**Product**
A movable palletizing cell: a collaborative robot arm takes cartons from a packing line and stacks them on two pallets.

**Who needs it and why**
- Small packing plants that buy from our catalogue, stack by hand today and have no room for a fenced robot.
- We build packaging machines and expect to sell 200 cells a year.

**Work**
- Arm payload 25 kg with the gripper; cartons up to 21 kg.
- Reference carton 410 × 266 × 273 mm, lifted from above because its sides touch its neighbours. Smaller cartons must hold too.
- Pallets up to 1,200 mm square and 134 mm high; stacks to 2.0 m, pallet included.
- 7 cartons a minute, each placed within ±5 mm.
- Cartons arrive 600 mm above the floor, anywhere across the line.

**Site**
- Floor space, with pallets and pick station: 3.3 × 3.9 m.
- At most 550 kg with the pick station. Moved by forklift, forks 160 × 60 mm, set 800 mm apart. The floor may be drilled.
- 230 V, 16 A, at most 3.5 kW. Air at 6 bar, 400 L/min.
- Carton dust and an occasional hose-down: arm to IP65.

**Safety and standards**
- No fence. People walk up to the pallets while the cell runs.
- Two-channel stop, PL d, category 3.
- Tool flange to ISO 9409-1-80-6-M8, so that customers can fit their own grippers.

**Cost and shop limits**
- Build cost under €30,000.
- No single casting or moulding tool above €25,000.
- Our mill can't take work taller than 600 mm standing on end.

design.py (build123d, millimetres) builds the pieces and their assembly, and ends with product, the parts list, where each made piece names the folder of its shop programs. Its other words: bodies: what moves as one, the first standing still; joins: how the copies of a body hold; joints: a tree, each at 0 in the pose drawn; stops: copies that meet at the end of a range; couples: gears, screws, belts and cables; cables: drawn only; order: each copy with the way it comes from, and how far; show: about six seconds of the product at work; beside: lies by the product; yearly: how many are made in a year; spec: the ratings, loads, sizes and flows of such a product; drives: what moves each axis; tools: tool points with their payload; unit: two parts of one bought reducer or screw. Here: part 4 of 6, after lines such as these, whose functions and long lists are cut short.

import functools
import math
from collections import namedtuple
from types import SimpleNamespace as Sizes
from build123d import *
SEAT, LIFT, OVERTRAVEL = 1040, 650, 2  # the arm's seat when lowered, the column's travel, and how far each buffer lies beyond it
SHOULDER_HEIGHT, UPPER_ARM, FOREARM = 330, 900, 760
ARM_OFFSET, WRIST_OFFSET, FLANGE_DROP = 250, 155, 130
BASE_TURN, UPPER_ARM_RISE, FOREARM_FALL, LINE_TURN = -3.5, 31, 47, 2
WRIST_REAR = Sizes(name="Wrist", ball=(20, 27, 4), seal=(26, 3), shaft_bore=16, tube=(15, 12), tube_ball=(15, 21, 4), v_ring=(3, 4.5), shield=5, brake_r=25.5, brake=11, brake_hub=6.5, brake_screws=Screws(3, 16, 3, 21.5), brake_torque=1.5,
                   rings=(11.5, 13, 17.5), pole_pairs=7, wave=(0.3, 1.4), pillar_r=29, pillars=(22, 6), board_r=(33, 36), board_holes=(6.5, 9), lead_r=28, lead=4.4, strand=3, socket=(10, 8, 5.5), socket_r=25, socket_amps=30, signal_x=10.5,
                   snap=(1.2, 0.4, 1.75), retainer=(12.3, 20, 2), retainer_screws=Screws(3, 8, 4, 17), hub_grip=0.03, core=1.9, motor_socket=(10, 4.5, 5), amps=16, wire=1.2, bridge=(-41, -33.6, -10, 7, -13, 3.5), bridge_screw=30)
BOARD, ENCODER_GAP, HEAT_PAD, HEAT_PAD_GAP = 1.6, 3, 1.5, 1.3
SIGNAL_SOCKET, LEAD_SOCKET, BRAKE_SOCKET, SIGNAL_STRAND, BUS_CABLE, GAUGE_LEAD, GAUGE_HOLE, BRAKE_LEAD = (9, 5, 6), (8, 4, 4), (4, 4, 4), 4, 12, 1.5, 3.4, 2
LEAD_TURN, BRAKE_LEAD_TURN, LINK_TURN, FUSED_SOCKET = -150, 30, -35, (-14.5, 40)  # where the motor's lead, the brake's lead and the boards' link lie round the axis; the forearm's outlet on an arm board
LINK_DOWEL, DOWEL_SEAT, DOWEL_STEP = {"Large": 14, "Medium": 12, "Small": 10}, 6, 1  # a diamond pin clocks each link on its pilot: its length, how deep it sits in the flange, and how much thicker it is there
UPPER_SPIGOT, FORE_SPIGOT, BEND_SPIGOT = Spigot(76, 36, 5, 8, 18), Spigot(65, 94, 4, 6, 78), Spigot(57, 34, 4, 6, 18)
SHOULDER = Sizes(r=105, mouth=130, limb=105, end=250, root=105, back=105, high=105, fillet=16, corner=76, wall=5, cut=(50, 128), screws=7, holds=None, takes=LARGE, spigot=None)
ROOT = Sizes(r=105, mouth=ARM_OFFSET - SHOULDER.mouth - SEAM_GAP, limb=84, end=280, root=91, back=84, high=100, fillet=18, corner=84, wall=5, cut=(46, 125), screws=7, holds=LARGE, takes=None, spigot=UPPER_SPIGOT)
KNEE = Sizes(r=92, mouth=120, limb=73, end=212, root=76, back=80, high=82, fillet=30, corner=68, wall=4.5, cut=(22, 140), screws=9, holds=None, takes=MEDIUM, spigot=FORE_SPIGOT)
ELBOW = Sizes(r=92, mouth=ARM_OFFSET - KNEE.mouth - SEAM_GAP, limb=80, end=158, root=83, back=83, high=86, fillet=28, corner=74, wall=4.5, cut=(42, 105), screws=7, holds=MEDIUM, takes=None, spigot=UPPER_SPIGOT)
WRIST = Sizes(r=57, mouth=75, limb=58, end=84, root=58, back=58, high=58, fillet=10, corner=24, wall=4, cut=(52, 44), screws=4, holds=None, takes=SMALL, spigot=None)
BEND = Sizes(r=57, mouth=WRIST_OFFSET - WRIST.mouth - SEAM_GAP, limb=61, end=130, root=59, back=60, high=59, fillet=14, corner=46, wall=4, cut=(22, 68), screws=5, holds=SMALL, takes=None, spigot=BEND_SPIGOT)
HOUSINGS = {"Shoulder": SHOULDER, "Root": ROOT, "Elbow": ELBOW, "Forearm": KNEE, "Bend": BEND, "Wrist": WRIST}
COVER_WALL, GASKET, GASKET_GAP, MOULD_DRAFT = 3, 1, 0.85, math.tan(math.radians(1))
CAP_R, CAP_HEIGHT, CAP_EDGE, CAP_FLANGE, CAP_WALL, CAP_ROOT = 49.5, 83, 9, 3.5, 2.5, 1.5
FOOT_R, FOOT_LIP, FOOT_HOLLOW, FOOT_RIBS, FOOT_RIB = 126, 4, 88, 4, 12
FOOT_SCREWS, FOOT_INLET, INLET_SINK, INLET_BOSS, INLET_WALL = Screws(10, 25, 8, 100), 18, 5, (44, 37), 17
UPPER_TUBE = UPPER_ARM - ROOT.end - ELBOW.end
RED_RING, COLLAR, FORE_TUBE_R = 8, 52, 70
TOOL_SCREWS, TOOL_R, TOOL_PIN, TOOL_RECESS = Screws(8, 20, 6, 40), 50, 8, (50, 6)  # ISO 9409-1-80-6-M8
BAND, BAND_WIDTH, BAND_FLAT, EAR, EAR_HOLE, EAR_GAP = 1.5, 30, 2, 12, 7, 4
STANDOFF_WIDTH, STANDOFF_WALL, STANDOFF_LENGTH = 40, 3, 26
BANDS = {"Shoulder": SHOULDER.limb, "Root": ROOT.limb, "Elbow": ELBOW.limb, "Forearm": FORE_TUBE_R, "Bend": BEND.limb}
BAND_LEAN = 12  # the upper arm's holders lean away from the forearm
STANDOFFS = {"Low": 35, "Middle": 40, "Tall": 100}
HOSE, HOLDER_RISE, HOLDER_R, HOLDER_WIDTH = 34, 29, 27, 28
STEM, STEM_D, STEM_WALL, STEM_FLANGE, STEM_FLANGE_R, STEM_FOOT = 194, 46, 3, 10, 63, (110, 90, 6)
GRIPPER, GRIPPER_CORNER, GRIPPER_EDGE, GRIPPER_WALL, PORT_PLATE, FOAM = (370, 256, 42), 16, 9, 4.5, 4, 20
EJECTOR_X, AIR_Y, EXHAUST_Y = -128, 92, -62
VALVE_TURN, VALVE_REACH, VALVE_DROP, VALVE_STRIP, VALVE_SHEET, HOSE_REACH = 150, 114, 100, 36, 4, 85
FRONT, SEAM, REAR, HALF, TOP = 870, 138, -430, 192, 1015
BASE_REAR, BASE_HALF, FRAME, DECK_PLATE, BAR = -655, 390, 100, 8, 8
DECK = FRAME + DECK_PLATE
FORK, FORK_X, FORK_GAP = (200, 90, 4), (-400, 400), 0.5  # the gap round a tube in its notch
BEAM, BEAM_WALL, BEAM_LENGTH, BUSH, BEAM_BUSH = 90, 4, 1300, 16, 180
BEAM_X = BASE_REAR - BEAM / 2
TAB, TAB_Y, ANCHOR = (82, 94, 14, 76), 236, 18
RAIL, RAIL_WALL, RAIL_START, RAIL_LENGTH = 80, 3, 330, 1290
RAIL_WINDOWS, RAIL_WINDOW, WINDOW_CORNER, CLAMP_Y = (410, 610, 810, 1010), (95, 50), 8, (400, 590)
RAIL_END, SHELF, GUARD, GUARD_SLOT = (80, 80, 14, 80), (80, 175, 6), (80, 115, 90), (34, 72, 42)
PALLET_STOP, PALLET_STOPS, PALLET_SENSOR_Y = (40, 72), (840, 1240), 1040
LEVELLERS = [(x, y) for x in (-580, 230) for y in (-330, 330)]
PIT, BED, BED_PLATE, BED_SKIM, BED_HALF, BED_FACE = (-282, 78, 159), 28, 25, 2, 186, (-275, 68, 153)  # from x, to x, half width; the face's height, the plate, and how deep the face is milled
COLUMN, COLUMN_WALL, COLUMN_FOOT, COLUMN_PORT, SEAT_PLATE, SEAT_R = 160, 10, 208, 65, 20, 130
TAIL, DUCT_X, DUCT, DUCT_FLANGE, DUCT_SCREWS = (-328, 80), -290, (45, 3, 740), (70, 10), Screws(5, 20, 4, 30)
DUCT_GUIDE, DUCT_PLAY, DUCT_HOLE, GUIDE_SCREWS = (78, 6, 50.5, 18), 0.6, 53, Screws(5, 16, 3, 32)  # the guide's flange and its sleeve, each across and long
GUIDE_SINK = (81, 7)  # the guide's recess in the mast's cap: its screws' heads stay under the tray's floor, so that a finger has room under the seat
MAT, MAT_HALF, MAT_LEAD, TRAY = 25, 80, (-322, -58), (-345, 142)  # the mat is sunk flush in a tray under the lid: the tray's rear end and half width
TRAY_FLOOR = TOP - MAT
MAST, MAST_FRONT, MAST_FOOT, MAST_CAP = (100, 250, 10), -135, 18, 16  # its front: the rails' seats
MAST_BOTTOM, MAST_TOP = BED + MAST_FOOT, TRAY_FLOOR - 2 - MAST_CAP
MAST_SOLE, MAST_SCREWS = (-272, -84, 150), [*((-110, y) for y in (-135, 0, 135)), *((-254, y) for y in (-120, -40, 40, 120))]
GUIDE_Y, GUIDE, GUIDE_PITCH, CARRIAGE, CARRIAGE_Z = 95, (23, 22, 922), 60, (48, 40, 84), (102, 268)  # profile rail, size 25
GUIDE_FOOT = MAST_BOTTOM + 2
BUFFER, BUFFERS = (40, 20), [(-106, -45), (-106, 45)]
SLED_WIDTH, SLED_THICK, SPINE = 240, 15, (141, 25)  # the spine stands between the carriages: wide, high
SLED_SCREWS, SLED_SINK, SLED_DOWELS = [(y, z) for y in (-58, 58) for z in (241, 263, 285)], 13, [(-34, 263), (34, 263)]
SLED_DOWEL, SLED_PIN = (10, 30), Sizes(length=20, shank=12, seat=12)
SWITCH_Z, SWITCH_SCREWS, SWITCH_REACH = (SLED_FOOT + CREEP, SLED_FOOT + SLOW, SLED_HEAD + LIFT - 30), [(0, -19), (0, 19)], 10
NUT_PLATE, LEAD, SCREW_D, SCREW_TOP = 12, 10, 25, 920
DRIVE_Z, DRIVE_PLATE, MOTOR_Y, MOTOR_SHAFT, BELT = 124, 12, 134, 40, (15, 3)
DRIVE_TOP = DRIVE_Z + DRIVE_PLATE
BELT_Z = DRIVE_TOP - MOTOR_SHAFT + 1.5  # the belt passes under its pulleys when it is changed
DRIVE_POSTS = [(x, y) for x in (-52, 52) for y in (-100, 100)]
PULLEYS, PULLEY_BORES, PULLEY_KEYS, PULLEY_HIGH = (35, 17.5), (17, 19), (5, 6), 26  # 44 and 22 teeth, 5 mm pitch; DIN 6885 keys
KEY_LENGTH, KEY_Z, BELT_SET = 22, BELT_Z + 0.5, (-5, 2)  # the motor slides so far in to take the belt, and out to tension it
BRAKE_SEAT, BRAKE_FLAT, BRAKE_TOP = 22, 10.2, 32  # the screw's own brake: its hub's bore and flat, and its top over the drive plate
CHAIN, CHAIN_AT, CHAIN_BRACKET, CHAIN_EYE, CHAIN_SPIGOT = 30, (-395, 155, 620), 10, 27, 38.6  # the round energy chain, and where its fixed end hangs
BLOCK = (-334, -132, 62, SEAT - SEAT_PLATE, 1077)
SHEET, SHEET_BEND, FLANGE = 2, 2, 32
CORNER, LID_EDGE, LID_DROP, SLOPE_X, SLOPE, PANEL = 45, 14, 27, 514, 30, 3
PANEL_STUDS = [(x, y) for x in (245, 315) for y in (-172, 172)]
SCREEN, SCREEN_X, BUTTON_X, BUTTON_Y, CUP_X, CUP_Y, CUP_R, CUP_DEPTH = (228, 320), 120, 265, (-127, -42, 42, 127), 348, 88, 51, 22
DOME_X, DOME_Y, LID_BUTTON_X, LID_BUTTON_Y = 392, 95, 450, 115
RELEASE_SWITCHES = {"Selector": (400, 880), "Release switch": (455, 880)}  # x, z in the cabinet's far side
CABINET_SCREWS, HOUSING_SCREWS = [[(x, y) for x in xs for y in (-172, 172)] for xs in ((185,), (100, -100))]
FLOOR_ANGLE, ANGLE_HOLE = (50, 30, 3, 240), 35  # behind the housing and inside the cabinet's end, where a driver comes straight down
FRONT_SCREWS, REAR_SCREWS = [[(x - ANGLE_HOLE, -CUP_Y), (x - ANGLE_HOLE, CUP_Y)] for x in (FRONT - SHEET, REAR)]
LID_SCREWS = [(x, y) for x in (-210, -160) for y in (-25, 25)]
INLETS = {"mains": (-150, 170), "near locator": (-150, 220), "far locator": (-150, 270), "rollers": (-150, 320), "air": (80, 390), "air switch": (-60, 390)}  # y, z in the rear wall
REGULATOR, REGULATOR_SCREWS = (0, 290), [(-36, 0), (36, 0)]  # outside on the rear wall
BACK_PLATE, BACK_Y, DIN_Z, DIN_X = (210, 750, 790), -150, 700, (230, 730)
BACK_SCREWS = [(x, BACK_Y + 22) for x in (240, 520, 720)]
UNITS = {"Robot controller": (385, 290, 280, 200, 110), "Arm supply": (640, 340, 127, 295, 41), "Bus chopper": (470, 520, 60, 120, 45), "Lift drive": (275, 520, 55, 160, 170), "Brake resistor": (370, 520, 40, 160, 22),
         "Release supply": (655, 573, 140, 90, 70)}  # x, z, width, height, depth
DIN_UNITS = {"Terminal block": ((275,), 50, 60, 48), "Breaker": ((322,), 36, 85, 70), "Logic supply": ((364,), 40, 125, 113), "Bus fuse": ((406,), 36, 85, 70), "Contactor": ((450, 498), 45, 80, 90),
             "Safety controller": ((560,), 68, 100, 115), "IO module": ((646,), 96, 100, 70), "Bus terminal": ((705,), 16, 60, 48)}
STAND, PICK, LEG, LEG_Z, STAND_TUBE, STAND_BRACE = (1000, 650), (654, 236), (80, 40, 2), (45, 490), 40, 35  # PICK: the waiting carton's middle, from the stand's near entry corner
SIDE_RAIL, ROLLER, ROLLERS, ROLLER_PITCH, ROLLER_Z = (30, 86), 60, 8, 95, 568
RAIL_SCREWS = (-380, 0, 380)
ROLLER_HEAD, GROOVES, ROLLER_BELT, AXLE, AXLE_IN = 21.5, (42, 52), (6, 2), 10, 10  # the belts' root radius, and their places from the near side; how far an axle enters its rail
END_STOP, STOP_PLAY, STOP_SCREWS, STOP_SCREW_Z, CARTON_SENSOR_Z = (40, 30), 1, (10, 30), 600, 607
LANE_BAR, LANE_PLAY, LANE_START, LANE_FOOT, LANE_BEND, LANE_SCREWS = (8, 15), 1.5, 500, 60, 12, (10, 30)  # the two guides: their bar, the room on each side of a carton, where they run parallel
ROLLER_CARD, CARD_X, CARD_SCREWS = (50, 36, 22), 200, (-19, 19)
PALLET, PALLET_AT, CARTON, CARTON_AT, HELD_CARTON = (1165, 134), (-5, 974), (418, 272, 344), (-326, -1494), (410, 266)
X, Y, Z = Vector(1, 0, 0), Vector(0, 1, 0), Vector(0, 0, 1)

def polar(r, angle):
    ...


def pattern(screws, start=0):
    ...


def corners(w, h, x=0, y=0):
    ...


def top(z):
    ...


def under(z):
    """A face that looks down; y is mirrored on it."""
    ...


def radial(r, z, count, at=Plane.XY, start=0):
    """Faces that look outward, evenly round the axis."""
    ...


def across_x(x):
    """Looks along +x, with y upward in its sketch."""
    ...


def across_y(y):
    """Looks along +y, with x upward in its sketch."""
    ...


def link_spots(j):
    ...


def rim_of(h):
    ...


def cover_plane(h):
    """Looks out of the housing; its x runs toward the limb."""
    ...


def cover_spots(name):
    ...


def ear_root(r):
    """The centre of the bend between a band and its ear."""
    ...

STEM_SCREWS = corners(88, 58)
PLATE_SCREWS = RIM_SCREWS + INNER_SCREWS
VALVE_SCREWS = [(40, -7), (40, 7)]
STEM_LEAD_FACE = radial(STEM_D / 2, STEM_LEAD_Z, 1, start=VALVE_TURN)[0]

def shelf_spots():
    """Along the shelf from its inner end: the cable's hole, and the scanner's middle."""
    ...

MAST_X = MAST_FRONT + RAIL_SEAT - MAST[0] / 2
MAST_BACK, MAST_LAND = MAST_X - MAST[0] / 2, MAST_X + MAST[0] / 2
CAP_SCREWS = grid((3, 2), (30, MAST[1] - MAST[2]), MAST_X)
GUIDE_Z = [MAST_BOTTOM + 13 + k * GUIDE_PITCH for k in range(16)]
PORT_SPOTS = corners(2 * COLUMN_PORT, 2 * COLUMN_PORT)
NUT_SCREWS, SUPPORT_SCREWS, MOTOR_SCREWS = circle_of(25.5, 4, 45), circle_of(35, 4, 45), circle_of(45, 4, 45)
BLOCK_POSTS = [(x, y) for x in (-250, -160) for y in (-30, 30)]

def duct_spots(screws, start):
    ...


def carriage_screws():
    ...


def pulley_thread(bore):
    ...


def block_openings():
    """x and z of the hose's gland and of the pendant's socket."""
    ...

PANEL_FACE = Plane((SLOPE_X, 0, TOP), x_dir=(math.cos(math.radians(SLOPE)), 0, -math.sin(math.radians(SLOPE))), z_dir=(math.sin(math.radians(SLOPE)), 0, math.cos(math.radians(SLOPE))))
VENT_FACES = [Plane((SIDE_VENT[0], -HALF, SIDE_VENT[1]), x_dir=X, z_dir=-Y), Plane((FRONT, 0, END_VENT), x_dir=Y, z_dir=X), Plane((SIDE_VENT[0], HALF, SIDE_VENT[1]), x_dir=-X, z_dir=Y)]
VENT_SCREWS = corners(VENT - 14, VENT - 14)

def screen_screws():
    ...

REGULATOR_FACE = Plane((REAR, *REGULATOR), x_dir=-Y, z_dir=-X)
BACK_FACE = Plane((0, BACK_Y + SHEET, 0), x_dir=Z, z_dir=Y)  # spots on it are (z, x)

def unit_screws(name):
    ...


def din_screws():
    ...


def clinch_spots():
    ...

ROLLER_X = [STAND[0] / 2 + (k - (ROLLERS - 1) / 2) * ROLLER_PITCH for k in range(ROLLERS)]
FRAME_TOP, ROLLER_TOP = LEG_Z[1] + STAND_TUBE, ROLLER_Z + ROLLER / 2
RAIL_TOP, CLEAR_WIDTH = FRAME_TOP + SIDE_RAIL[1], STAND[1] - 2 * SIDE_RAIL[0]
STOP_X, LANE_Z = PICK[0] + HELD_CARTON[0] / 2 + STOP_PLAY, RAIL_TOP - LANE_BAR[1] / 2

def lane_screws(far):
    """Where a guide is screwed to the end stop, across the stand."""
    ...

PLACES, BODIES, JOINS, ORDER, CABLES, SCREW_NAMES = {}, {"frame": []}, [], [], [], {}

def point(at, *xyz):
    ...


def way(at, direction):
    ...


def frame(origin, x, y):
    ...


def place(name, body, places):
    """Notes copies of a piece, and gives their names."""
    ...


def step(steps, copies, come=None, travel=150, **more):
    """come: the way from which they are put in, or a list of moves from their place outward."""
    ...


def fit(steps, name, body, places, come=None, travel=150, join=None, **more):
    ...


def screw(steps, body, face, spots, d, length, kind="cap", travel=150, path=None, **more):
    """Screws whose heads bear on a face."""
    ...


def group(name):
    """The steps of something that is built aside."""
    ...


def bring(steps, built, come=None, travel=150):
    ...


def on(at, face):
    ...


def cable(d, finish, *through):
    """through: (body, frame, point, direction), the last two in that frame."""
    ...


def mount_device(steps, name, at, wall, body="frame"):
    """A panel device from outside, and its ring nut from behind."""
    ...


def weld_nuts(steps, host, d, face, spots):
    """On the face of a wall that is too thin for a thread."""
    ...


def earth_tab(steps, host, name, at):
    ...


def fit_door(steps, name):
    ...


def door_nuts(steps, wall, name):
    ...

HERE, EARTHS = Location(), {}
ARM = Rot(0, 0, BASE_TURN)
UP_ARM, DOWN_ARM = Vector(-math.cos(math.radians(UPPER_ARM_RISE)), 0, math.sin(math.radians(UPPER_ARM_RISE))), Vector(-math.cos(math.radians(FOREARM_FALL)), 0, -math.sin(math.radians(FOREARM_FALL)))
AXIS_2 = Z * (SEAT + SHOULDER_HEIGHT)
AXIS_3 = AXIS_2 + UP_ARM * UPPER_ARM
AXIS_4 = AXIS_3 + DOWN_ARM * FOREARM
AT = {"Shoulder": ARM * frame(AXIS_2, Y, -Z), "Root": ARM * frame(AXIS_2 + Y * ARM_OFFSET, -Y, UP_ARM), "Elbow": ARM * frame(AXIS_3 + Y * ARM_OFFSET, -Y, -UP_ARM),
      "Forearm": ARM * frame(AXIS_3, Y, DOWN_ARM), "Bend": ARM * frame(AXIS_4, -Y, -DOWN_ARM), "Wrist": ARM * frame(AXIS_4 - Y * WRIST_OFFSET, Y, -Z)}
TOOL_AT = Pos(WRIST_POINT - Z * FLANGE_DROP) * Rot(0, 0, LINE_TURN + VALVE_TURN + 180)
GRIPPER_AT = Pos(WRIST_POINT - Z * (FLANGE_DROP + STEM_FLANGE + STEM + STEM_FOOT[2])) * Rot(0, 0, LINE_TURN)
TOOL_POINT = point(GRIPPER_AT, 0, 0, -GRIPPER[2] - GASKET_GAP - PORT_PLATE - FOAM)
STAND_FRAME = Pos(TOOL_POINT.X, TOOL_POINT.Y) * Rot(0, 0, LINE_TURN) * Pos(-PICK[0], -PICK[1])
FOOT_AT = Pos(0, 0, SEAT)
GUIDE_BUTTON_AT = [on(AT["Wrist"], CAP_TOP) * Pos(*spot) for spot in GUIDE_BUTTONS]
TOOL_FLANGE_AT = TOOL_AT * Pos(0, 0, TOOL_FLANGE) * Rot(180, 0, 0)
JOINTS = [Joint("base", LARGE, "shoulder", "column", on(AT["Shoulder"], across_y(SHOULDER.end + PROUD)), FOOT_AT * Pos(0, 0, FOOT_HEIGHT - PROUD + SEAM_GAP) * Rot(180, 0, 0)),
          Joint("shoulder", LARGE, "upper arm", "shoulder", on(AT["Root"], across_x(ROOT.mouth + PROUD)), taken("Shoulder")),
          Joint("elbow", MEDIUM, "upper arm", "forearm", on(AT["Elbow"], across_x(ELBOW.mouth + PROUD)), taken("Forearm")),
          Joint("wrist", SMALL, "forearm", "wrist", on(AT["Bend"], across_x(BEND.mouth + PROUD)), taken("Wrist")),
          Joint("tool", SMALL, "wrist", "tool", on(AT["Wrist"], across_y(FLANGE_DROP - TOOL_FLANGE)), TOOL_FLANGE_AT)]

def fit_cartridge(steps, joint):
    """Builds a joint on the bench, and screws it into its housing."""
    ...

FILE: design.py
def motor_leads(joint):
    """The motor's three wires and the brake's lead bow round the boards' rims to angled plugs on the outer face; the bow is the slack that draws a plug."""
    j, back, at = joint.sizes, joint.sizes.rear, joint.at * Rot(0, 0, LEAD_TURN)
    run = lambda d, base, *points: cable(d, "black rubber", *((joint.case, base, spot, heading) for spot, heading in points))
    (wide, deep, high), face, bend = back.motor_socket, j.drive_board + BOARD, 3.1 * back.core
    mouth, level = back.lead_r + deep / 2, face + high / 2
    bow = max(mouth + bend, back.board_r[1] + 1.3 * back.core)
    run(back.lead, at, ((back.lead_r, 0, -j.stator_end), -Z), ((back.lead_r, 0, -j.shield_end - 1), -Z))
    for k in (-1, 0, 1):
        x, y = polar(0.58 * back.core, -120 * k)
        run(back.core, at, ((back.lead_r + x, -y, -j.shield_end - 1), -Z), ((bow, k * wide / 3, bend - level), -Z), ((mouth, k * wide / 3, -level), -X))
    r, rim, bend, level = back.brake_screws.r, back.board_r[1] + 5, 3.1 * BRAKE_LEAD, face + BRAKE_SOCKET[2] / 2
    run(BRAKE_LEAD, joint.at * Rot(0, 0, BRAKE_LEAD_TURN), ((back.brake_r, 0, 4 - j.brake_end), X), ((rim, 0, -j.sensor_board), -Z), ((rim, 0, bend - level), -Z), ((rim - bend, 0, -level), -X), ((r + BRAKE_SOCKET[0] / 2, 0, -level), -X))


def screw_link(steps, joint, travel, path=None):
    """The next link to a joint's output, from inside that link."""
    j = joint.sizes
    screw(steps, joint.output, joint.out_at * Pos(0, 0, j.floor), link_spots(j), *j.link_screws[:2], travel=travel, path=path)


def close_housing(steps, name, body):
    at, rim = on(AT[name], cover_plane(HOUSINGS[name])), rim_of(HOUSINGS[name])
    out = Z if name == "Wrist" else way(at, Z)
    fit(steps, f"{name} gasket", body, at * Pos(0, 0, GASKET_GAP - GASKET + 0.075), out, 160)
    if name == "Wrist":
        capped = group("wrist cap")
        fit(capped["steps"], "Wrist cap", body, AT[name])
        fit(capped["steps"], "Guide button", body, GUIDE_BUTTON_AT, Z, 40)
        fit(capped["steps"], "Button nut", body, [spot * Pos(0, 0, -CAP_WALL - 3) for spot in GUIDE_BUTTON_AT], -Z, 130)
        bring(steps, capped, out, 160)
    else:
        fit(steps, f"{name} cover", body, at * Pos(0, 0, GASKET_GAP), out, 160)
    screw(steps, body, at * Pos(0, 0, GASKET_GAP + COVER_WALL), cover_spots(name), rim.screw, rim.length, travel=110)


def screw_tube(steps, name, body, r):
    h = HOUSINGS[name]
    for face in radial(r - 0.4, h.spigot.at, h.spigot.count, across_y(h.end), 180 / h.spigot.count):
        screw(steps, body, on(AT[name], face), [(0, 0)], h.spigot.screw, 2 * h.spigot.screw + 2, "flat", 40)


HOLDERS = []


def fit_band(steps, name, body, at, standoff, limb):
    """A clamp band about z of its frame; its hose holder stands on the +y side."""
    r, high, up, welded = BANDS[name], STANDOFFS[standoff], way(at, Y), group(f"{name.lower()} band")
    half = fit(welded["steps"], f"{name} band", body, at, join=(limb, "clamp"))
    fit(welded["steps"], f"{standoff} standoff", body, at * Pos(0, r + BAND + high / 2, -STANDOFF_LENGTH / 2), up, 40, (half, "weld"))
    crown = on(at, across_y(r + BAND + high))
    fit(welded["steps"], "Hose holder", body, crown, up, 40)
    screw(welded["steps"], body, on(crown, under(-STANDOFF_WALL)), [(0, 0)], 5, 12, path=[up * -13, way(at, Z) * 40])
    bring(steps, welded, up, 130)
    fit(steps, f"{name} band", body, at * Rot(0, 0, 180), -up, 130, (limb, "clamp"))
    spots, ear = [(0, side * (ear_root(r)[0] + EAR_HOLE)) for side in (-1, 1)], EAR_GAP / 2 + BAND
    screw(steps, body, on(at, across_y(ear)), spots, 4, 12, "button", 60)
    for spot in spots:
        fit(steps, "Nut M4", body, on(at, across_y(-ear - 3.2)) * Pos(*spot), [up * -20, way(at, X) * (4 * spot[1] if name == "Shoulder" else spot[1])])
    HOLDERS.append((body, crown, (0, 0, HOLDER_RISE), X))


# ---- the welded base
base = group("base")
deck = fit(base["steps"], "Deck", "frame", Pos(0, 0, FRAME))
fit(base["steps"], "Fork tube", "frame", [frame((x, BASE_HALF, FRAME - FORK[1] / 2), X, Z) for x in FORK_X], -Z, 120, (deck, "weld"))
sides = fit(base["steps"], "Side bar", "frame", [frame((0, y, 0), X, Z) for y in (BAR - BASE_HALF, BASE_HALF)], -Z, 120, (deck, "weld"))
bars = fit(base["steps"], "Cross bar", "frame", [frame((x, BASE_HALF - BAR, FRAME / 2), X, Z) for x in (FRONT - BAR / 2, PIT[0] - BAR / 2, PIT[1] + BAR / 2)], -Z, 120, (deck, "weld"))
beam = fit(base["steps"], "Rear beam", "frame", frame((BEAM_X, BEAM_LENGTH / 2, BEAM / 2), X, Z), -X, 60)
JOINS += [[bar, side, "weld"] for bar in (*bars, beam) for side in sides]
fit(base["steps"], "Floor tab", "frame", [frame((FRONT, y + TAB[3] / 2, 0), X, Z) for y in (-TAB_Y, TAB_Y)], X, 60, (bars[0], "weld"))
walls = fit(base["steps"], "Pit wall", "frame", [frame((PIT[0], side * (PIT[2] + BAR / 2), (FRAME + BED + BED_SKIM) / 2), Y, Z) for side in (-1, 1)], -Z, 120, (deck, "weld"))
lift_bed = fit(base["steps"], "Lift bed", "frame", Pos(0, 0, BED + BED_SKIM - BED_PLATE), -Z, 120)
JOINS += [[lift_bed, bar, "weld"] for bar in (*walls, *bars[1:])]
weld_nuts(base["steps"], deck, 16, under(FRAME).location, LEVELLERS)
weld_nuts(base["steps"], beam, 8, Pos(BEAM_X, 0, BEAM), [(0, side * y) for y in CLAMP_Y for side in (-1, 1)])
earth_tab(base["steps"], deck, "Deck", Pos(190, -60, DECK))
fit(base["steps"], "Base leveller", "frame", [Pos(*spot) for spot in LEVELLERS], -Z, 130)
bring(ORDER, base)

# ---- the pallet locators, each with a safety scanner
SCANNERS = []
for side, turn in ((-1, 180), (1, 0)):
    at = Pos(BEAM_X, 0, BEAM_WALL) * Rot(0, 0, turn)
    out, end = way(at, Y), RAIL_START + RAIL_LENGTH
    rail = group(f"locator {turn}")
    tube = fit(rail["steps"], "Locator rail", "frame", at * frame((0, RAIL_START, RAIL / 2), -X, Z))
    fit(rail["steps"], "Rail end", "frame", at * frame((-RAIL / 2, end, -BEAM_WALL), Y, Z), out, 60, (tube, "weld"))
    flank = lambda y, z=0: at * Plane((side * RAIL / 2, y, RAIL / 2 + z), x_dir=Y, z_dir=X * side).location
    fit(rail["steps"], "Pallet stop", "frame", [flank(y, 14) for y in PALLET_STOPS], X, 40, (tube, "weld"))
    fit(rail["steps"], "Pallet sensor", "frame", flank(PALLET_SENSOR_Y), X, 40)
    shelf, (hole, middle) = at * Pos(0, end - 50, RAIL), shelf_spots()
    guard, hood = group(f"guard {turn}"), shelf * Pos(0, SHELF[1], SHELF[2])
    board = fit(rail["steps"], "Scanner shelf", "frame", shelf, Z, 40, (tube, "weld"))
    fit(rail["steps"], "Scanner", "frame", shelf * Pos(0, middle, SHELF[2]), Z, 40)
    screw(rail["steps"], "frame", on(shelf, under(0)), [(-22, -middle), (22, -middle)], 6, 16, "button", 40)
    cheeks = fit(guard["steps"], "Guard cheek", "frame", [hood * frame((x, 0, 0), Y, Z) for x in (-GUARD[0] / 2, GUARD[0] / 2 - SHEET)])
    across = fit(guard["steps"], "Guard front", "frame", hood * frame((0, 0, 0), X, Z), out, 30), fit(guard["steps"], "Guard cap", "frame", hood * Pos(0, 0, GUARD[2]), Z, 30)
    JOINS += [[piece, cheek, "weld"] for piece in across for cheek in cheeks]
    bring(rail["steps"], guard, Z, 110)
    for face in radial(GUARD[0] / 2, 16, 2):
        screw(rail["steps"], "frame", on(shelf * Pos(0, middle, SHELF[2]), face), [(0, 0)], 4, 8, "button", 30)
    bring(ORDER, rail, out, 400)
    screw(ORDER, "frame", at * Pos(0, 0, RAIL + 16), [(0, y) for y in CLAMP_Y], 8, 16, travel=40)
    fit(ORDER, "Cable bush", "frame", shelf * Pos(0, hole, SHELF[2]), Z, 30, (board, "press"))
    fit(ORDER, "Cable bush", "frame", at * Pos(0, BEAM_BUSH, BEAM - BEAM_WALL), Z, 30, (beam, "press"))
    SCANNERS.append((at, end, side))

# ---- the lift
mast = group("mast")
sole = fit(mast["steps"], "Mast foot", "frame", Pos(0, 0, BED))
upright = fit(mast["steps"], "Mast", "frame", Pos(MAST_X, 0, MAST_BOTTOM), Z, 60, (sole, "weld"))
fit(mast["steps"], "Chain bracket", "frame", Pos(0, 0, CHAIN_AT[2]), -X, 40, (upright, "weld"))
railed = group("railed mast")
bring(railed["steps"], mast)
fit(railed["steps"], "Guide rail", "frame", [Pos(MAST_FRONT, y, GUIDE_FOOT) for y in (-GUIDE_Y, GUIDE_Y)], X, 100)
screw(railed["steps"], "frame", Plane.YZ.offset(MAST_FRONT + GUIDE[1] - 9), [(y, z) for y in (-GUIDE_Y, GUIDE_Y) for z in GUIDE_Z], 6, 25, travel=100)
bring(ORDER, railed, Z, 120)
screw(ORDER, "frame", top(MAST_BOTTOM), MAST_SCREWS, 12, 35, travel=1000)
fit(ORDER, "Buffer", "frame", [Pos(*spot, MAST_BOTTOM) for spot in BUFFERS], Z, 100)
for z in SWITCH_Z:
    at = Plane.YZ.offset(MAST_LAND).location * Pos(0, z)
    fit(ORDER, "Lift switch", "frame", at, X, 60)
    screw(ORDER, "frame", at * Pos(0, 0, 8), SWITCH_SCREWS, 4, 16, "button", 60)
    fit(ORDER, "Cable bush", "frame", Plane((MAST_BACK, 0, z), z_dir=-X).location, -X, 30, (upright, "press"))


def hang_chain(steps, body, at, wall, length, come):
    """A chain's end from below, and its screw through the wall round it."""
    fit(steps, "Chain end", body, at * Rot(0, 0, 180), come)
    screw(steps, body, at * Plane((-wall, 0, CHAIN_BRACKET / 2), z_dir=-X).location, [(0, 0)], 4, length, "button", 300)


hang_chain(ORDER, "frame", Pos(*CHAIN_AT), CHAIN_EYE, 12, [Z * -40])

column, SLED_BACK = group("column"), MAST_FRONT + CARRIAGE[1]
ball_screw = place("Ball screw", "lift screw", Pos(0, 0, DRIVE_TOP + 22)) + place("Ball nut", "column", Pos(0, 0, COLUMN_FOOT - NUT_PLATE))
step(column["steps"], ball_screw)
fit(column["steps"], "Nut plate", "column", Pos(0, 0, COLUMN_FOOT - NUT_PLATE), Z, 760)
screw(column["steps"], "column", under(COLUMN_FOOT - NUT_PLATE - 10), NUT_SCREWS, 6, 20, travel=130)
extrusion = fit(column["steps"], "Column", "column", Pos(0, 0, COLUMN_FOOT), Z, 760)
screw(column["steps"], "column", under(COLUMN_FOOT - NUT_PLATE), PORT_SPOTS, 10, 30, travel=140)
fit(column["steps"], "Sled dowel", "column", Plane.YZ.offset(COLUMN_WALL - COLUMN / 2 - SLED_DOWEL[1]).location * Pos(*SLED_DOWELS[0]), -X, 40, (extrusion, "press"))
sled = group("sled")
tee = fit(sled["steps"], "Sled", "column", Plane.YZ.offset(SLED_BACK).location)
fit(sled["steps"], "Sled diamond pin", "column", Plane.YZ.offset(SLED_BACK + SLED_THICK - SLED_PIN.seat).location * Pos(*SLED_DOWELS[1]), X, 40, (tee, "press"))
fit(sled["steps"], "Carriage", "column", [Pos(MAST_FRONT, y, z) for y in (-GUIDE_Y, GUIDE_Y) for z in CARRIAGE_Z], -X, 40)
screw(sled["steps"], "column", Plane.YZ.offset(SLED_BACK + SLED_THICK - 7), carriage_screws(), 6, 16, travel=40)
bring(column["steps"], sled, -X, 40)
screw(column["steps"], "column", Plane((SLED_BACK - SPINE[1] + SLED_SINK, 0, 0), x_dir=-Y, z_dir=-X), SLED_SCREWS, 12, 50, travel=80)

drive = group("lift drive")
fit(drive["steps"], "Drive plate", "frame", Pos(0, 0, DRIVE_Z))
support = place("Screw support", "frame", Pos(0, 0, DRIVE_TOP)) + place("Support sleeve", "lift screw", Pos(0, 0, DRIVE_TOP))
step(drive["steps"], support, Z, 40)
step(drive["steps"], place("Screw brake", "frame", Pos(0, 0, DRIVE_TOP)) + place("Screw brake disc", "lift screw", Pos(0, 0, DRIVE_TOP)), Z, 40)
screw(drive["steps"], "frame", top(DRIVE_TOP + BRAKE_TOP - 6), SUPPORT_SCREWS, 6, 35, travel=60)
servo = place("Lift motor", "frame", Pos(0, MOTOR_Y, DRIVE_TOP)) + place("Lift rotor", "lift motor", Pos(0, MOTOR_Y, DRIVE_TOP))
step(drive["steps"], servo, Z, 80)
screw(drive["steps"], "frame", Pos(0, MOTOR_Y, DRIVE_TOP + 8), MOTOR_SCREWS, 5, 30, travel=200)
for name, z in (("Washer M5", DRIVE_Z - 1), ("Nut M5", DRIVE_Z - 1 - 4.7)):
    fit(drive["steps"], name, "frame", [Pos(x, y + MOTOR_Y, z) for x, y in MOTOR_SCREWS], -Z, 60)
bring(column["steps"], drive, -Z, 240)
JOINS.append([ball_screw[0], support[1], "press"])  # a tight seat and a lock nut
for name, body, shaft, y in (("Screw", "lift screw", ball_screw[0], 0), ("Motor", "lift motor", servo[1], MOTOR_Y)):
    fit(column["steps"], f"{name} key", body, Pos(0, y, KEY_Z), [X * -20, Z * -60], join=(shaft, "press"))
belted = group("belt")
PULLEY_NAMES = [fit(column["steps"], "Screw pulley", "lift screw", Pos(0, 0, BELT_Z), -Z, 60), fit(belted["steps"], "Motor pulley", "lift motor", Pos(0, MOTOR_Y, BELT_Z))]
fit(belted["steps"], "Belt", "frame", Pos(0, 0, BELT_Z), [Y * 50, Z * -40])
bring(column["steps"], belted, -Z, 60)
for body, y, bore, length in (("lift screw", 0, PULLEY_BORES[0], 8), ("lift motor", MOTOR_Y, PULLEY_BORES[1], 6)):
    screw(column["steps"], body, on(Pos(0, y, BELT_Z), across_x(bore / 2 - 0.01 + length)), pulley_thread(bore).spots, 4, length, "set", 90)
fit(ORDER, "Drive post", "frame", [Pos(*spot, BED) for spot in DRIVE_POSTS], Z, 120)
bring(ORDER, column, Z, 980)
screw(ORDER, "frame", top(DRIVE_TOP), DRIVE_POSTS, 8, 120, travel=1050)
cap = group("mast cap")
fit(cap["steps"], "Mast cap", "frame", Pos(0, 0, MAST_TOP))
fit(cap["steps"], "Buffer", "frame", [under(MAST_TOP).location * Pos(*spot) for spot in BUFFERS], -Z, 40)
bring(ORDER, cap, Z, 60)
screw(ORDER, "frame", top(MAST_TOP + MAST_CAP - 7), CAP_SCREWS, 6, 20, travel=60)

# ---- the column's housing, the seat and the cable duct
housing, roof_group, INLET_FACES = group("housing"), group("lid"), {name: Plane((REAR, y, z), x_dir=Y, z_dir=-X).location for name, (y, z) in INLETS.items()}
rear_wall = fit(housing["steps"], "Housing shell", "frame", HERE)
far_wall = fit(housing["steps"], "Housing side", "frame", HERE, Y, 60, (rear_wall, "weld"))
door_nuts(housing["steps"], far_wall, "Hatch")
earth_tab(housing["steps"], far_wall, "Housing", frame((100, HALF - SHEET, 800), X, Z))
fit(housing["steps"], "Floor angle", "frame", frame((REAR, -FLOOR_ANGLE[3] / 2, DECK), -X, Z), -X, 40, (rear_wall, "weld"))
weld_nuts(housing["steps"], rear_wall, 4, on(REGULATOR_FACE.location, under(-SHEET)), REGULATOR_SCREWS)
lid = fit(roof_group["steps"], "Housing lid", "frame", HERE)
tray = fit(roof_group["steps"], "Mat tray", "frame", HERE, -Z, 60, (lid, "weld"))
bring(housing["steps"], roof_group, Z, 60)
JOINS += [[lid, wall, "weld"] for wall in (rear_wall, far_wall)]
for at in INLET_FACES.values():
    mount_device(housing["steps"], "Gland", at, SHEET)
bring(ORDER, housing, Z, 1000)
screw(ORDER, "frame", top(TRAY_FLOOR), LID_SCREWS, 5, 10, "button", 60)
for x, y in HOUSING_SCREWS:
    screw(ORDER, "frame", top(DECK + SHEET), [(x, y)], 6, 8, path=[Z * 90, Y * 300] if x < 0 < y else [Z * 50, Y * -y / 5, X * 1100])
screw(ORDER, "frame", top(DECK + FLOOR_ANGLE[2]), REAR_SCREWS, 6, 10, "button")
fit(ORDER, "Air regulator", "frame", REGULATOR_FACE.location, -X, 60)
screw(ORDER, "frame", REGULATOR_FACE.offset(2), REGULATOR_SCREWS, 4, 8, "button", 100)
fit(ORDER, "Duct guide", "frame", Pos(DUCT_X, 0, MAST_TOP + MAST_CAP - GUIDE_SINK[1]), Z, 80)
screw(ORDER, "frame", top(MAST_TOP + MAST_CAP - GUIDE_SINK[1] + DUCT_GUIDE[1]), duct_spots(GUIDE_SCREWS, 0), *GUIDE_SCREWS[:2], "button", 60)
fit(ORDER, "Mat sleeve", "frame", Pos(*MAT_LEAD, TRAY_FLOOR), Z, 60, (tray, "press"))
fit(ORDER, "Safety mat", "frame", Pos(0, 0, TRAY_FLOOR), Z, 60, (tray, "glue"))
seat, duct, DUCT_MOUTH = group("seat"), group("duct"), SEAT - 4 - DUCT[2]
DUCT_AT = Pos(DUCT_X, 0, DUCT_MOUTH) * Rot(0, 0, -90)  # the chain end's screw faces the hatch
seat_plate = fit(seat["steps"], "Seat plate", "column", Pos(0, 0, SEAT - SEAT_PLATE))
duct_tube = fit(duct["steps"], "Cable duct", "column", DUCT_AT)
fit(duct["steps"], "Duct flange", "column", Pos(DUCT_X, 0, SEAT), Z, 60, (duct_tube, "weld"))
bring(seat["steps"], duct, Z, 760)
screw(seat["steps"], "column", top(SEAT), duct_spots(DUCT_SCREWS, 45), *DUCT_SCREWS[:2], travel=40)
fit(seat["steps"], "Foot dowel", "column", Pos(FOOT_SCREWS.r + 5, 0, SEAT - 12), Z, 40, (seat_plate, "press"))
bring(ORDER, seat, Z, 800)
screw(ORDER, "column", top(SEAT - 11), PORT_SPOTS, 10, 30, travel=60)
hang_chain(ORDER, "column", DUCT_AT, DUCT[0] / 2, 8, [Z * -40, Y * 300])
fit_door(ORDER, "Hatch")

# ---- foot and shoulder
shoulder = group("shoulder")
shoulder_housing = fit(shoulder["steps"], "Shoulder housing", "shoulder", AT["Shoulder"])
fit_cartridge(shoulder["steps"], JOINTS[0])
fit(shoulder["steps"], "Foot", "column", FOOT_AT, -Z, 60)
screw_link(shoulder["steps"], JOINTS[0], 100)
INLET_AT = FOOT_AT * Plane((INLET_SINK - FOOT_R, 0, FOOT_INLET), z_dir=-X).location
fit(shoulder["steps"], "Foot connector", "column", INLET_AT, -X, 50)
bring(ORDER, shoulder, Z, 60)
RAISED = {copy: [0, 0, -300] for body in ("frame", "lift screw", "lift motor") for copy in BODIES[body]}  # the foot's screws go in with the lift wound up, so the lid needs no holes for them
for side in (-1, 1):
    screw(ORDER, "column", under(SEAT - SEAT_PLATE + 11), [(x, y) for x, y in pattern(FOOT_SCREWS, 22.5) if y * side < 0], *FOOT_SCREWS[:2], path=[Z * -80, Y * 250 * side], aside=RAISED)

# ---- the cabinet
wired = group("back plate")
back_plate = fit(wired["steps"], "Back plate", "frame", HERE)

fit(wired["steps"], "Clinch nut M4", "frame", [on(BACK_FACE.location * Pos(*spot), under(-SHEET)) for spot in clinch_spots()], -Y, 30, (back_plate, "press"))
UNIT_AT = {name: BACK_FACE.location * Pos(z, x) for name, (x, z, *_) in UNITS.items()}
for name, at in UNIT_AT.items():
    fit(wired["steps"], name, "frame", at, Y, 200)
    screw(wired["steps"], "frame", BACK_FACE.offset(SHEET), unit_screws(name), 4, 8, "button", 200)
din = fit(wired["steps"], "DIN rail", "frame", BACK_FACE.location * Pos(DIN_Z, sum(DIN_X) / 2), Y, 200)
screw(wired["steps"], "frame", BACK_FACE.offset(1), din_screws(), 4, 8, "button", 200)
for name, (places, *_) in DIN_UNITS.items():
    fit(wired["steps"], name, "frame", [BACK_FACE.location * Pos(DIN_Z, x) for x in places], Y, 200, (din, "snap"))
bring(ORDER, wired, Z, 60)
screw(ORDER, "frame", top(DECK + SHEET), BACK_SCREWS, 6, 8, path=[Z * 12, Y * 600])

cabinet, desk, PANEL_AT = group("cabinet"), group("panel"), PANEL_FACE.location
shell = fit(cabinet["steps"], "Cabinet shell", "frame", HERE)
fit(cabinet["steps"], "Cabinet lid", "frame", HERE, Z, 60, (shell, "weld"))
fit(cabinet["steps"], "Floor angle", "frame", frame((FRONT - SHEET, -FLOOR_ANGLE[3] / 2, DECK), -X, Z), -Z, 60, (shell, "weld"))
door_nuts(cabinet["steps"], shell, "Door")
earth_tab(cabinet["steps"], shell, "Cabinet", frame((170, HALF - SHEET, 780), X, Z))
for face in VENT_FACES:
    fit(cabinet["steps"], "Vent", "frame", face.location, face.z_dir, 80)
    screw(cabinet["steps"], "frame", on(face.location, under(-SHEET)), VENT_SCREWS, 4, 8, "button", path=[face.z_dir * -70, X * -900])
for side in (-1, 1):
    mount_device(cabinet["steps"], "Dome lamp", Pos(DOME_X, side * DOME_Y, TOP), SHEET)
    mount_device(cabinet["steps"], "Button", Pos(LID_BUTTON_X, side * LID_BUTTON_Y, TOP), SHEET)
RELEASE_AT = {name: across_y(HALF).location * Pos(z, x) for name, (x, z) in RELEASE_SWITCHES.items()}
for name, at in RELEASE_AT.items():
    mount_device(cabinet["steps"], name, at, SHEET)
panel = fit(desk["steps"], "Panel", "frame", PANEL_AT * Pos(0, 0, -PANEL))
earth_tab(desk["steps"], panel, "Panel", on(PANEL_AT, under(-PANEL)) * Pos(CUP_X - 30, 0))
fit(desk["steps"], "Panel stud", "frame", [PANEL_AT * Pos(*spot) * Rot(180, 0, 0) for spot in PANEL_STUDS], PANEL_FACE.z_dir, 30, (panel, "press"))
fit(desk["steps"], "Screen", "frame", PANEL_AT * Pos(SCREEN_X, 0), PANEL_FACE.z_dir, 60)
screw(desk["steps"], "frame", on(PANEL_AT, under(-PANEL)), screen_screws(), 3, 6, "button", 60)
for name, y in zip(("Selector", "Button", "Button", "Button"), BUTTON_Y):
    mount_device(desk["steps"], name, PANEL_AT * Pos(BUTTON_X, y), PANEL)
bring(cabinet["steps"], desk, PANEL_FACE.z_dir, 120)
fit(cabinet["steps"], "Nut M4", "frame", [PANEL_AT * Pos(*spot, -PANEL - SHEET - 3.2) for spot in PANEL_STUDS], [PANEL_FACE.z_dir * -150, X * -900])
bring(ORDER, cabinet, Z, 1000)
for x, y in CABINET_SCREWS:
    screw(ORDER, "frame", top(DECK + SHEET), [(x, y)], 6, 8, path=[Z * 230, Y * (120 - y), X * (480 - x), Y * 400])
screw(ORDER, "frame", top(DECK + FLOOR_ANGLE[2]), FRONT_SCREWS, 6, 10, "button", 800)  # through the panel's two large holes
for name, y in (("Stop button", -CUP_Y), ("Main switch", CUP_Y)):
    cupped = group(name.lower())
    fit(cupped["steps"], "Switch cup", "frame", PANEL_AT * Pos(CUP_X, y), join=(panel, "glue"))
    mount_device(cupped["steps"], name, PANEL_AT * Pos(CUP_X, y, -CUP_DEPTH), 3)
    bring(ORDER, cupped, PANEL_FACE.z_dir, 100)
fit_door(ORDER, "Door")

# ---- the arm, from the shoulder out
root = group("root")
root_housing = fit(root["steps"], "Root housing", "upper arm", AT["Root"])
fit_cartridge(root["steps"], JOINTS[1])
bring(ORDER, root, way(ARM, Y), 60)
screw_link(ORDER, JOINTS[1], 260)
upper_tube = fit(ORDER, "Upper tube", "upper arm", on(AT["Root"], across_y(ROOT.end + UPPER_TUBE)), way(ARM, UP_ARM), 70, (root_housing, "glue"))
screw_tube(ORDER, "Root", "upper arm", ROOT.limb)
elbow = group("elbow")
JOINS.append([fit(elbow["steps"], "Elbow housing", "upper arm", AT["Elbow"]), upper_tube, "glue"])
fit_cartridge(elbow["steps"], JOINTS[2])
bring(ORDER, elbow, way(ARM, UP_ARM), 70)
screw_tube(ORDER, "Elbow", "upper arm", ELBOW.limb)

knee = fit(ORDER, "Forearm housing", "forearm", AT["Forearm"], way(ARM, -Y), 60)
screw_link(ORDER, JOINTS[2], 240)
fit(ORDER, "Red ring", "forearm", on(AT["Forearm"], across_y(KNEE.end + RED_RING)), way(ARM, DOWN_ARM), 120)
fit(ORDER, "Collar", "forearm", on(AT["Forearm"], across_y(KNEE.end + RED_RING + COLLAR)), way(ARM, DOWN_ARM), 120)
fore_tube = fit(ORDER, "Forearm tube", "forearm", on(AT["Forearm"], across_y(FOREARM - BEND.end)), way(ARM, DOWN_ARM), 70, (knee, "glue"))
screw_tube(ORDER, "Forearm", "forearm", FORE_TUBE_R)
bend = group("bend")
JOINS.append([fit(bend["steps"], "Bend housing", "forearm", AT["Bend"]), fore_tube, "glue"])
fit_cartridge(bend["steps"], JOINTS[3])
bring(ORDER, bend, way(ARM, DOWN_ARM), 70)
screw_tube(ORDER, "Bend", "forearm", BEND.limb)

fit(ORDER, "Wrist housing", "wrist", AT["Wrist"], way(ARM, -Y), 60)
screw_link(ORDER, JOINTS[3], 160, [way(JOINTS[3].out_at, Z) * 50, Z * 160])  # in through the open top; a straight key reaches them over the rim
fit(ORDER, "Tool ring", "wrist", on(AT["Wrist"], across_y(WRIST.end)), -Z, 40)
fit_cartridge(ORDER, JOINTS[4])
fit(ORDER, "Tool flange", "tool", TOOL_FLANGE_AT, -Z, 40)
screw_link(ORDER, JOINTS[4], 50)
for name, body in (("Shoulder", "shoulder"), ("Root", "upper arm"), ("Elbow", "upper arm"), ("Forearm", "forearm"), ("Bend", "forearm"), ("Wrist", "wrist")):
    close_housing(ORDER, name, body)

# ---- the gripper
stem, STEM_TOP = group("stem"), TOOL_AT * Pos(0, 0, -STEM_FLANGE)
stem_flange = fit(stem["steps"], "Stem flange", "tool", TOOL_AT)
stem_tube = fit(stem["steps"], "Stem", "tool", GRIPPER_AT * Pos(0, 0, STEM_FOOT[2]), -Z, 40, (stem_flange, "weld"))
fit(stem["steps"], "Stem foot", "tool", GRIPPER_AT, -Z, 40, (stem_tube, "weld"))
STEM_LEAD_AT = on(GRIPPER_AT * Pos(0, 0, STEM_FOOT[2]), STEM_LEAD_FACE)
fit(stem["steps"], "Stem sleeve", "tool", STEM_LEAD_AT * Pos(0, 0, 1.5), way(STEM_LEAD_AT, Z), 20, (stem_tube, "press"))
fit(stem["steps"], "Tool pin", "tool", TOOL_AT * Pos(TOOL_SCREWS.r, 0, -DOWEL_SEAT), Z, 30, (stem_flange, "press"))
bring(ORDER, stem, -Z, 40)
for x, y in pattern(TOOL_SCREWS, 30):
    screw(ORDER, "tool", on(STEM_TOP, under(0)), [(x, -y)], *TOOL_SCREWS[:2], path=[Z * -30, way(TOOL_AT, (x, y, 0)) * 3])
valve, VALVE_AT = group("valve"), STEM_TOP * Rot(0, 0, 180)
fit(valve["steps"], "Valve bracket", "tool", VALVE_AT)
fit(valve["steps"], "Valve", "tool", VALVE_AT * Pos(VALVE_REACH, 0, -VALVE_DROP), way(VALVE_AT, X), 30)
screw(valve["steps"], "tool", VALVE_AT * Plane((VALVE_REACH - VALVE_SHEET, 0, -VALVE_DROP), x_dir=Z, z_dir=-X).location, [(10, 0), (30, 0)], 4, 12, travel=40)
mount_device(valve["steps"], "Hose end", VALVE_AT * Pos(HOSE_REACH, 0), VALVE_SHEET, "tool")
bring(ORDER, valve, [Z * -25, way(VALVE_AT, X) * 100])
screw(ORDER, "tool", on(VALVE_AT, under(-VALVE_SHEET)), VALVE_SCREWS, 4, 12, path=[Z * -120, way(VALVE_AT, X) * 120])
gripper, SOLE = group("gripper"), -GRIPPER[2] - GASKET_GAP - PORT_PLATE
fit(gripper["steps"], "Gripper body", "tool", GRIPPER_AT)
fit(gripper["steps"], "Ejector", "tool", GRIPPER_AT * Pos(EJECTOR_X, 0, -GRIPPER_WALL), -Z, 60)
fit(gripper["steps"], "Air fitting", "tool", GRIPPER_AT * Pos(EJECTOR_X, AIR_Y), Z, 40)
fit(gripper["steps"], "Silencer", "tool", GRIPPER_AT * Pos(EJECTOR_X, EXHAUST_Y), Z, 40)
fit(gripper["steps"], "Vacuum switch", "tool", GRIPPER_AT, Z, 40)
fit(gripper["steps"], "Gripper gasket", "tool", GRIPPER_AT * Pos(0, 0, -GRIPPER[2] - (GASKET + GASKET_GAP) / 2), -Z, 30)
ports = fit(gripper["steps"], "Port plate", "tool", GRIPPER_AT * Pos(0, 0, SOLE), -Z, 30)
screw(gripper["steps"], "tool", on(GRIPPER_AT, under(SOLE + 0.1)), PLATE_SCREWS, 4, 12, "flat", 30)
fit(gripper["steps"], "Foam pad", "tool", GRIPPER_AT * Pos(0, 0, SOLE - FOAM), -Z, 30, (ports, "glue"))
bring(ORDER, gripper, -Z, 40)
screw(ORDER, "tool", GRIPPER_AT * Pos(0, 0, STEM_FOOT[2]), STEM_SCREWS, 6, 16, "button", 60)

# ---- bands, hose holders and outlet block
ON_UPPER, ON_FORE = Y.cross(UP_ARM), Y.cross(DOWN_ARM)
fit_band(ORDER, "Shoulder", "shoulder", ARM * Pos(AXIS_2 - Z * (SHOULDER.end - 2 - BAND_WIDTH / 2)) * Rot(0, 0, -90), "Low", shoulder_housing)
fit_band(ORDER, "Root", "upper arm", ARM * frame(AXIS_2 + Y * ARM_OFFSET + UP_ARM * (ROOT.end + UPPER_SPIGOT.at), -Y, ON_UPPER) * Rot(0, 0, BAND_LEAN), "Middle", upper_tube)
fit_band(ORDER, "Elbow", "upper arm", ARM * frame(AXIS_3 + Y * ARM_OFFSET - UP_ARM * (ELBOW.end + UPPER_SPIGOT.at), -Y, ON_UPPER) * Rot(0, 0, BAND_LEAN), "Middle", upper_tube)
fit_band(ORDER, "Forearm", "forearm", ARM * frame(AXIS_3 + DOWN_ARM * (KNEE.end + FORE_SPIGOT.at), -Y, ON_FORE), "Tall", fore_tube)
fit_band(ORDER, "Bend", "forearm", ARM * frame(AXIS_4 - DOWN_ARM * (BEND.end + BEND_SPIGOT.at), -Y, ON_FORE), "Tall", fore_tube)
fit(ORDER, "Foot plug", "column", INLET_AT, -X, 60)
fit(ORDER, "Block pillar", "column", [Pos(*spot, SEAT) for spot in BLOCK_POSTS], Z, 50)
block, BLOCK_FACES = group("block"), [Plane((x, -BLOCK[2], z), x_dir=X, z_dir=-Y).location for x, z in block_openings()]
fit(block["steps"], "Outlet block", "column", HERE)
mount_device(block["steps"], "Hose end", BLOCK_FACES[0], SHEET, "column")
mount_device(block["steps"], "Pendant socket", BLOCK_FACES[1], SHEET, "column")
bring(ORDER, block, Z, 70)
screw(ORDER, "column", top(BLOCK[4]), BLOCK_POSTS, 4, 8, "button", 40)

# ---- the roller stand
stand = group("stand")
LEG_SPOTS = corners(STAND[0] - LEG[0], STAND[1] - LEG[1], STAND[0] / 2, STAND[1] / 2)
across, along = way(STAND_FRAME, Y), way(STAND_FRAME, X)
for near, pair in ((True, LEG_SPOTS[:2]), (False, LEG_SPOTS[2:][::-1])):
    side, y = group("near side" if near else "far side"), pair[0][1]
    tube = fit(side["steps"], "Top tube", "frame", STAND_FRAME * frame((0, y, LEG_Z[1] + STAND_TUBE / 2), Y, Z))
    legs = fit(side["steps"], "Leg", "frame", [STAND_FRAME * Pos(*spot, LEG_Z[0]) for spot in pair], -Z, 60, (tube, "weld"))
    brace = fit(side["steps"], "Long brace", "frame", STAND_FRAME * frame((LEG[0], y, 91), Y, Z), across, 60)
    for leg, spot in zip(legs, pair):
        JOINS.append([brace, leg, "weld"])
        nutted = group(f"sole of {leg}")
        weld_nuts(nutted["steps"], fit(nutted["steps"], "Leg plate", "frame", STAND_FRAME * Pos(*spot, LEG_Z[0] - 6), join=(leg, "weld")), 16, STAND_FRAME * Pos(0, 0, LEG_Z[0]), [spot])
        bring(side["steps"], nutted, -Z, 30)
    bring(stand["steps"], side, None if near else across, 60)
    if near:
        braces = [fit(stand["steps"], "Cross brace", "frame", [STAND_FRAME * frame((x, LEG[1], z), -X, Z) for z in (100, 362)], across, 60, (leg, "weld")) for leg, (x, _) in zip(legs, pair)]
JOINS += [[brace, leg, "weld"] for leg, two in zip(legs, braces) for brace in two]
fit(stand["steps"], "Stand leveller", "frame", [STAND_FRAME * Pos(*spot) for spot in LEG_SPOTS], -Z, 100)
bed, AXLES, SHELLS = group("roller bed"), [], []
fit(bed["steps"], "Side rail", "frame", STAND_FRAME * frame((0, 0, FRAME_TOP), Y, Z))
for k, x in enumerate(ROLLER_X):
    at, kind = STAND_FRAME * frame((x, SIDE_RAIL[0], ROLLER_Z), X, Z), "Roller" if k else "Motor roller"
    AXLES += place(f"{kind} axle", "frame", at)
    SHELLS += place(kind, f"roller {k + 1}", at)
    step(bed["steps"], [AXLES[-1], SHELLS[-1]], across, 40)
ROLLER_BELTS = [fit(bed["steps"], "Roller belt", "frame", STAND_FRAME * frame((x + ROLLER_PITCH / 2, GROOVES[k % 2], ROLLER_Z), X, Z), in_place="opened") for k, x in enumerate(ROLLER_X[:-1])]
fit(bed["steps"], "Far rail", "frame", STAND_FRAME * frame((*STAND, FRAME_TOP), -Y, Z), across, 40)
screw(bed["steps"], "frame", on(STAND_FRAME, across_y(STAND[1])), [(ROLLER_Z, ROLLER_X[0])], 6, 16, travel=40)
stop, CARTON_SENSOR_AT = group("end stop"), STAND_FRAME * Plane.YZ.offset(STOP_X + END_STOP[0]).location * Pos(PICK[1], CARTON_SENSOR_Z)
fit(stop["steps"], "End stop", "frame", STAND_FRAME * frame((STOP_X + END_STOP[0] / 2, STAND[1] - SIDE_RAIL[0], RAIL_TOP - END_STOP[1] / 2), X, Z))
fit(stop["steps"], "Carton sensor", "frame", CARTON_SENSOR_AT, along, 60)
bring(bed["steps"], stop, Z, 60)
for far, name in enumerate(("Near guide", "Far guide")):
    out = Y if far else -Y
    web = lambda z, inward: STAND_FRAME * Plane((0, STAND[1] / 2 + out.Y * (CLEAR_WIDTH / 2 - inward), z), x_dir=X, z_dir=out if inward < 0 else -out).location
    screw(bed["steps"], "frame", web(STOP_SCREW_Z, -3), [(STOP_X + x, 0) for x in STOP_SCREWS], 6, 16, travel=60)
    fit(bed["steps"], name, "frame", STAND_FRAME * Pos(0, 0, LANE_Z), Z, 60)
    screw(bed["steps"], "frame", STAND_FRAME * Plane((STOP_X - LANE_BAR[0], 0, LANE_Z), x_dir=Y, z_dir=-X).location, [(y, 0) for y in lane_screws(far)], 5, 16, "button", 40)
    screw(bed["steps"], "frame", web(LANE_Z, LANE_BAR[0] - 0.1), [(x, 0) for x in LANE_SCREWS], 4, 16, "flat", 40)
    fit(bed["steps"], "Nut M4", "frame", [web(LANE_Z, -3) * Pos(x, 0) for x in LANE_SCREWS], [way(STAND_FRAME, out) * 10, Z * -12, way(STAND_FRAME, out) * 40])
bring(stand["steps"], bed, Z, 60)
for y, side in ((LEG[1] / 2, -1), (STAND[1] - LEG[1] / 2, 1)):
    screw(stand["steps"], "frame", on(STAND_FRAME, under(FRAME_TOP - 2)), [(STAND[0] / 2 + x, -y) for x in RAIL_SCREWS], 6, 10, "button", path=[Z * -80, across * 200 * side])
CARD_AT = STAND_FRAME * Pos(CARD_X, LEG[1] / 2, LEG_Z[1])
fit(stand["steps"], "Roller card", "frame", CARD_AT, -Z, 40)
screw(stand["steps"], "frame", on(CARD_AT, under(-ROLLER_CARD[2])), [(x, 0) for x in CARD_SCREWS], 3, 25, travel=40)
bring(ORDER, stand, -X, 300)

# ---- pallets and cartons
pallets = [fit(ORDER, "Pallet", "frame", Pos(PALLET_AT[0], side * PALLET_AT[1]), X, 1500) for side in (-1, 1)]
(length, width, high), gap = CARTON, 3
for spots, turn, z in (([((i + 0.5) * (length + gap), (k + 0.5) * (width + gap)) for i in range(2) for k in range(3)], 0, PALLET[1]),
                       ([((i + 0.5) * (width + gap), (k + 0.5) * (length + gap)) for i in range(3) for k in range(2) if (i, k) != (2, 0)], 90, PALLET[1] + high)):
    cartons = fit(ORDER, "Carton", "frame", [Pos(CARTON_AT[0] + x, CARTON_AT[1] + y, z) * Rot(0, 0, turn) for x, y in spots], Z, 400)
    if not turn:
        lower = cartons
        JOINS += [[carton, pallets[0], "rests"] for carton in cartons]
JOINS += [[carton, lower[k], "rests"] for carton, ks in zip(cartons, ((0, 1), (1, 2), (0, 1, 3, 4), (1, 2, 4, 5), (4, 5))) for k in ks]
HELD_HEIGHT = TOOL_POINT.Z - ROLLER_TOP
fit(ORDER, "Held carton", "tool", Pos(TOOL_POINT.X, TOOL_POINT.Y, ROLLER_TOP) * Rot(0, 0, LINE_TURN), -along, 900)


# ================================================================== cables and hoses
# Rails: mains 230 V 16 A, from the rear gland over terminal block, main switch and breaker; 24 V 10 A from the logic supply; air 6 bar, 400 l/min, from the regulator outside;
#   48 V 42 A from the arm supply, in two fused branches: 50 A over two contactors in series to the bridges, with a chopper that burns what the arm feeds back, and 3 A, the signal sockets' rating, that stays on.
# Earth: the terminal block earths the back plate by its rail; deck, cabinet, panel, door, column housing and hatch each have their own wire from it.
# Arm: one cable runs from the bus terminal through the energy chain to the foot's connector, and on as three strands from drive board to drive board through the hollow joints:
#   plus and minus (6 mm2 on 60 A sockets; from the elbow's 20 A fuse on, 2.5 mm2 on 30 A sockets), and five signal cores: KEEP, STO, HOLD and the fieldbus, which the last socket terminates.
#   KEEP feeds the boards' logic, also during a stop; each board counts its joint's whole turns, and writes them to its flash when KEEP falls with the brake shut.
#   Each drive board has three half bridges for its stator (40 A peak in the arm, 16 A in the wrist; top speed by field weakening) and a switch for its brake, each on a socket of its own.
#   Peak torque is drawn at low speed, with a part of that current from the bus; the controller plans each move within the supply's 42 A, and the wrist's share within 20 A.
#   Each sensor board reads both encoder rings and the torque sensor's gauges, and plugs into its drive board. The two guiding buttons hang on the last board.
#   Each read head also feels a little of the other ring; a table, learned while the joint is run in, takes that out.
# Lift: the lift drive (230 V, 15 A peak) has two STO inputs; one cable reaches motor, brake and safety encoder, another the brake resistor. The screw has a second brake.
#   The drive trips, and both brakes close, if the motor loses the column's weight. Three safety switches see the sled, and choose the safely limited speed:
#   downward 50 mm/s below SLOW, where a head no longer fits under the seat, and 10 mm/s below CREEP; upward 10 mm/s in the last 30 mm. Below SLOW it moves only between layers; it stands lowered for the first.
# Stop: stop button, scanners, safety mat, lift switches and the lift's encoder are inputs of the two-channel safety controller, which also hears both code rings of each joint on the fieldbus.
#   Stop button and scanners ramp the drives down; then, within 0.5 s and whatever they do, it opens the contactors, drops STO at all six drives, and cuts HOLD and both lift brakes' coils.
#   The mat, or a lift that passes its speed limit, drops the lift's STO and brakes at once: it stands in 0.07 s, within 4 mm from 50 mm/s. A pressed mat bars only the way down.
# Release: the release supply's battery feeds both controllers, KEEP and HOLD when the mains are off or a stop is on; the contactors stay open and STO stays down.
#   The selector beside the door picks one joint, and while the release switch is held that joint's brake opens in pulses, so that it creeps at 5 degrees a second at most. The lift is wound by hand.
# The IO module reads buttons, pallet sensors, the air's pressure switch and the vacuum switch, and drives lamps and gripper valve; their leads and the air run in the hose.
#   One cable brings the roller card 24 V, which a stop cuts, and a run signal, and brings back the carton sensor. No carton is lifted without that signal, pallet, air and vacuum. Screen and fans are on 24 V.
def backward(points):
    return [(body, at, spot, -Vector(heading)) for body, at, spot, heading in points[::-1]]


Strand = namedtuple("Strand", "d in_tube x y high")  # x, y, high: where it leaves its socket

def strand(joint, k, inner):
    """Plus, minus or signals, at a drive board's inner or outer socket."""
    back, fused = joint.sizes.rear, inner and joint.name == "elbow"
    size, (x, y) = (WRIST_REAR, FUSED_SOCKET) if fused else (back, (0, back.socket_r))
    d, (_, deep, high), x, y = (SIGNAL_STRAND, SIGNAL_SOCKET, back.signal_x, back.socket_r) if k == 2 else (size.strand, size.socket, x + (k - 0.5) * (size.strand + 0.2), y)
    return Strand(d, Vector(((-0.58, 0.25), (-0.06, 0.62), (0.33, 0.05))[k]) * back.tube[1] / 2, x, deep / 2 - y if inner else deep / 2 + y, joint.sizes.drive_board + BOARD + high - d / 2)


def through_joint(joint, k):
    """From in front of the output, through the tube and round to the drive board's inner socket."""
    s = strand(joint, k, True)
    out, r = (Vector(s.x, s.y) - s.in_tube).normalized(), 3.2 * s.d
    return [(joint.output, joint.at, tuple(s.in_tube + Z * 4), -Z), (joint.case, joint.at, tuple(s.in_tube + Z * (r - s.high)), -Z), (joint.case, joint.at, tuple(s.in_tube + out * r - Z * s.high), out), (joint.case, joint.at, (s.x, s.y, -s.high), -Y)]


def from_board(joint, k):
    """Out of the drive board's outer socket."""
    s = strand(joint, k, False)
    return [(joint.case, joint.at, (s.x, s.y, -s.high), Y)]


def in_limb(name, body, k):
    return [(body, AT[name], (0, HOUSINGS[name].end + 20, 6 * (1 - k)), Y)]


for k in range(3):
    (thick, thin), rise = (strand(JOINTS[n], k, True).d for n in (0, 3)), point(JOINTS[0].at, *strand(JOINTS[0], k, True).in_tube)
    foot = [("column", INLET_AT, (*polar(4, 120 * k), -14), -Z), ("column", FOOT_AT, (rise.X - 24, rise.Y, FOOT_INLET), X), ("column", FOOT_AT, (rise.X, rise.Y, FOOT_INLET + 24), Z)]
    cable(thick, "black rubber", *foot, *through_joint(JOINTS[0], k))
    cable(thick, "black rubber", *from_board(JOINTS[0], k), ("shoulder", AT["Shoulder"], (74, 34, 6 * (k - 1)), -Y), *through_joint(JOINTS[1], k))
    cable(thick, "black rubber", *from_board(JOINTS[1], k), *in_limb("Root", "upper arm", k), *backward(from_board(JOINTS[2], k) + in_limb("Elbow", "upper arm", k)))
    cable(thin, "black rubber", *backward(through_joint(JOINTS[2], k)), ("forearm", AT["Forearm"], (0, 90, 6 * (1 - k)), Y), *in_limb("Forearm", "forearm", k), *backward(from_board(JOINTS[3], k) + in_limb("Bend", "forearm", k)))
    cable(thin, "black rubber", *backward(from_board(JOINTS[4], k) + through_joint(JOINTS[3], k)))
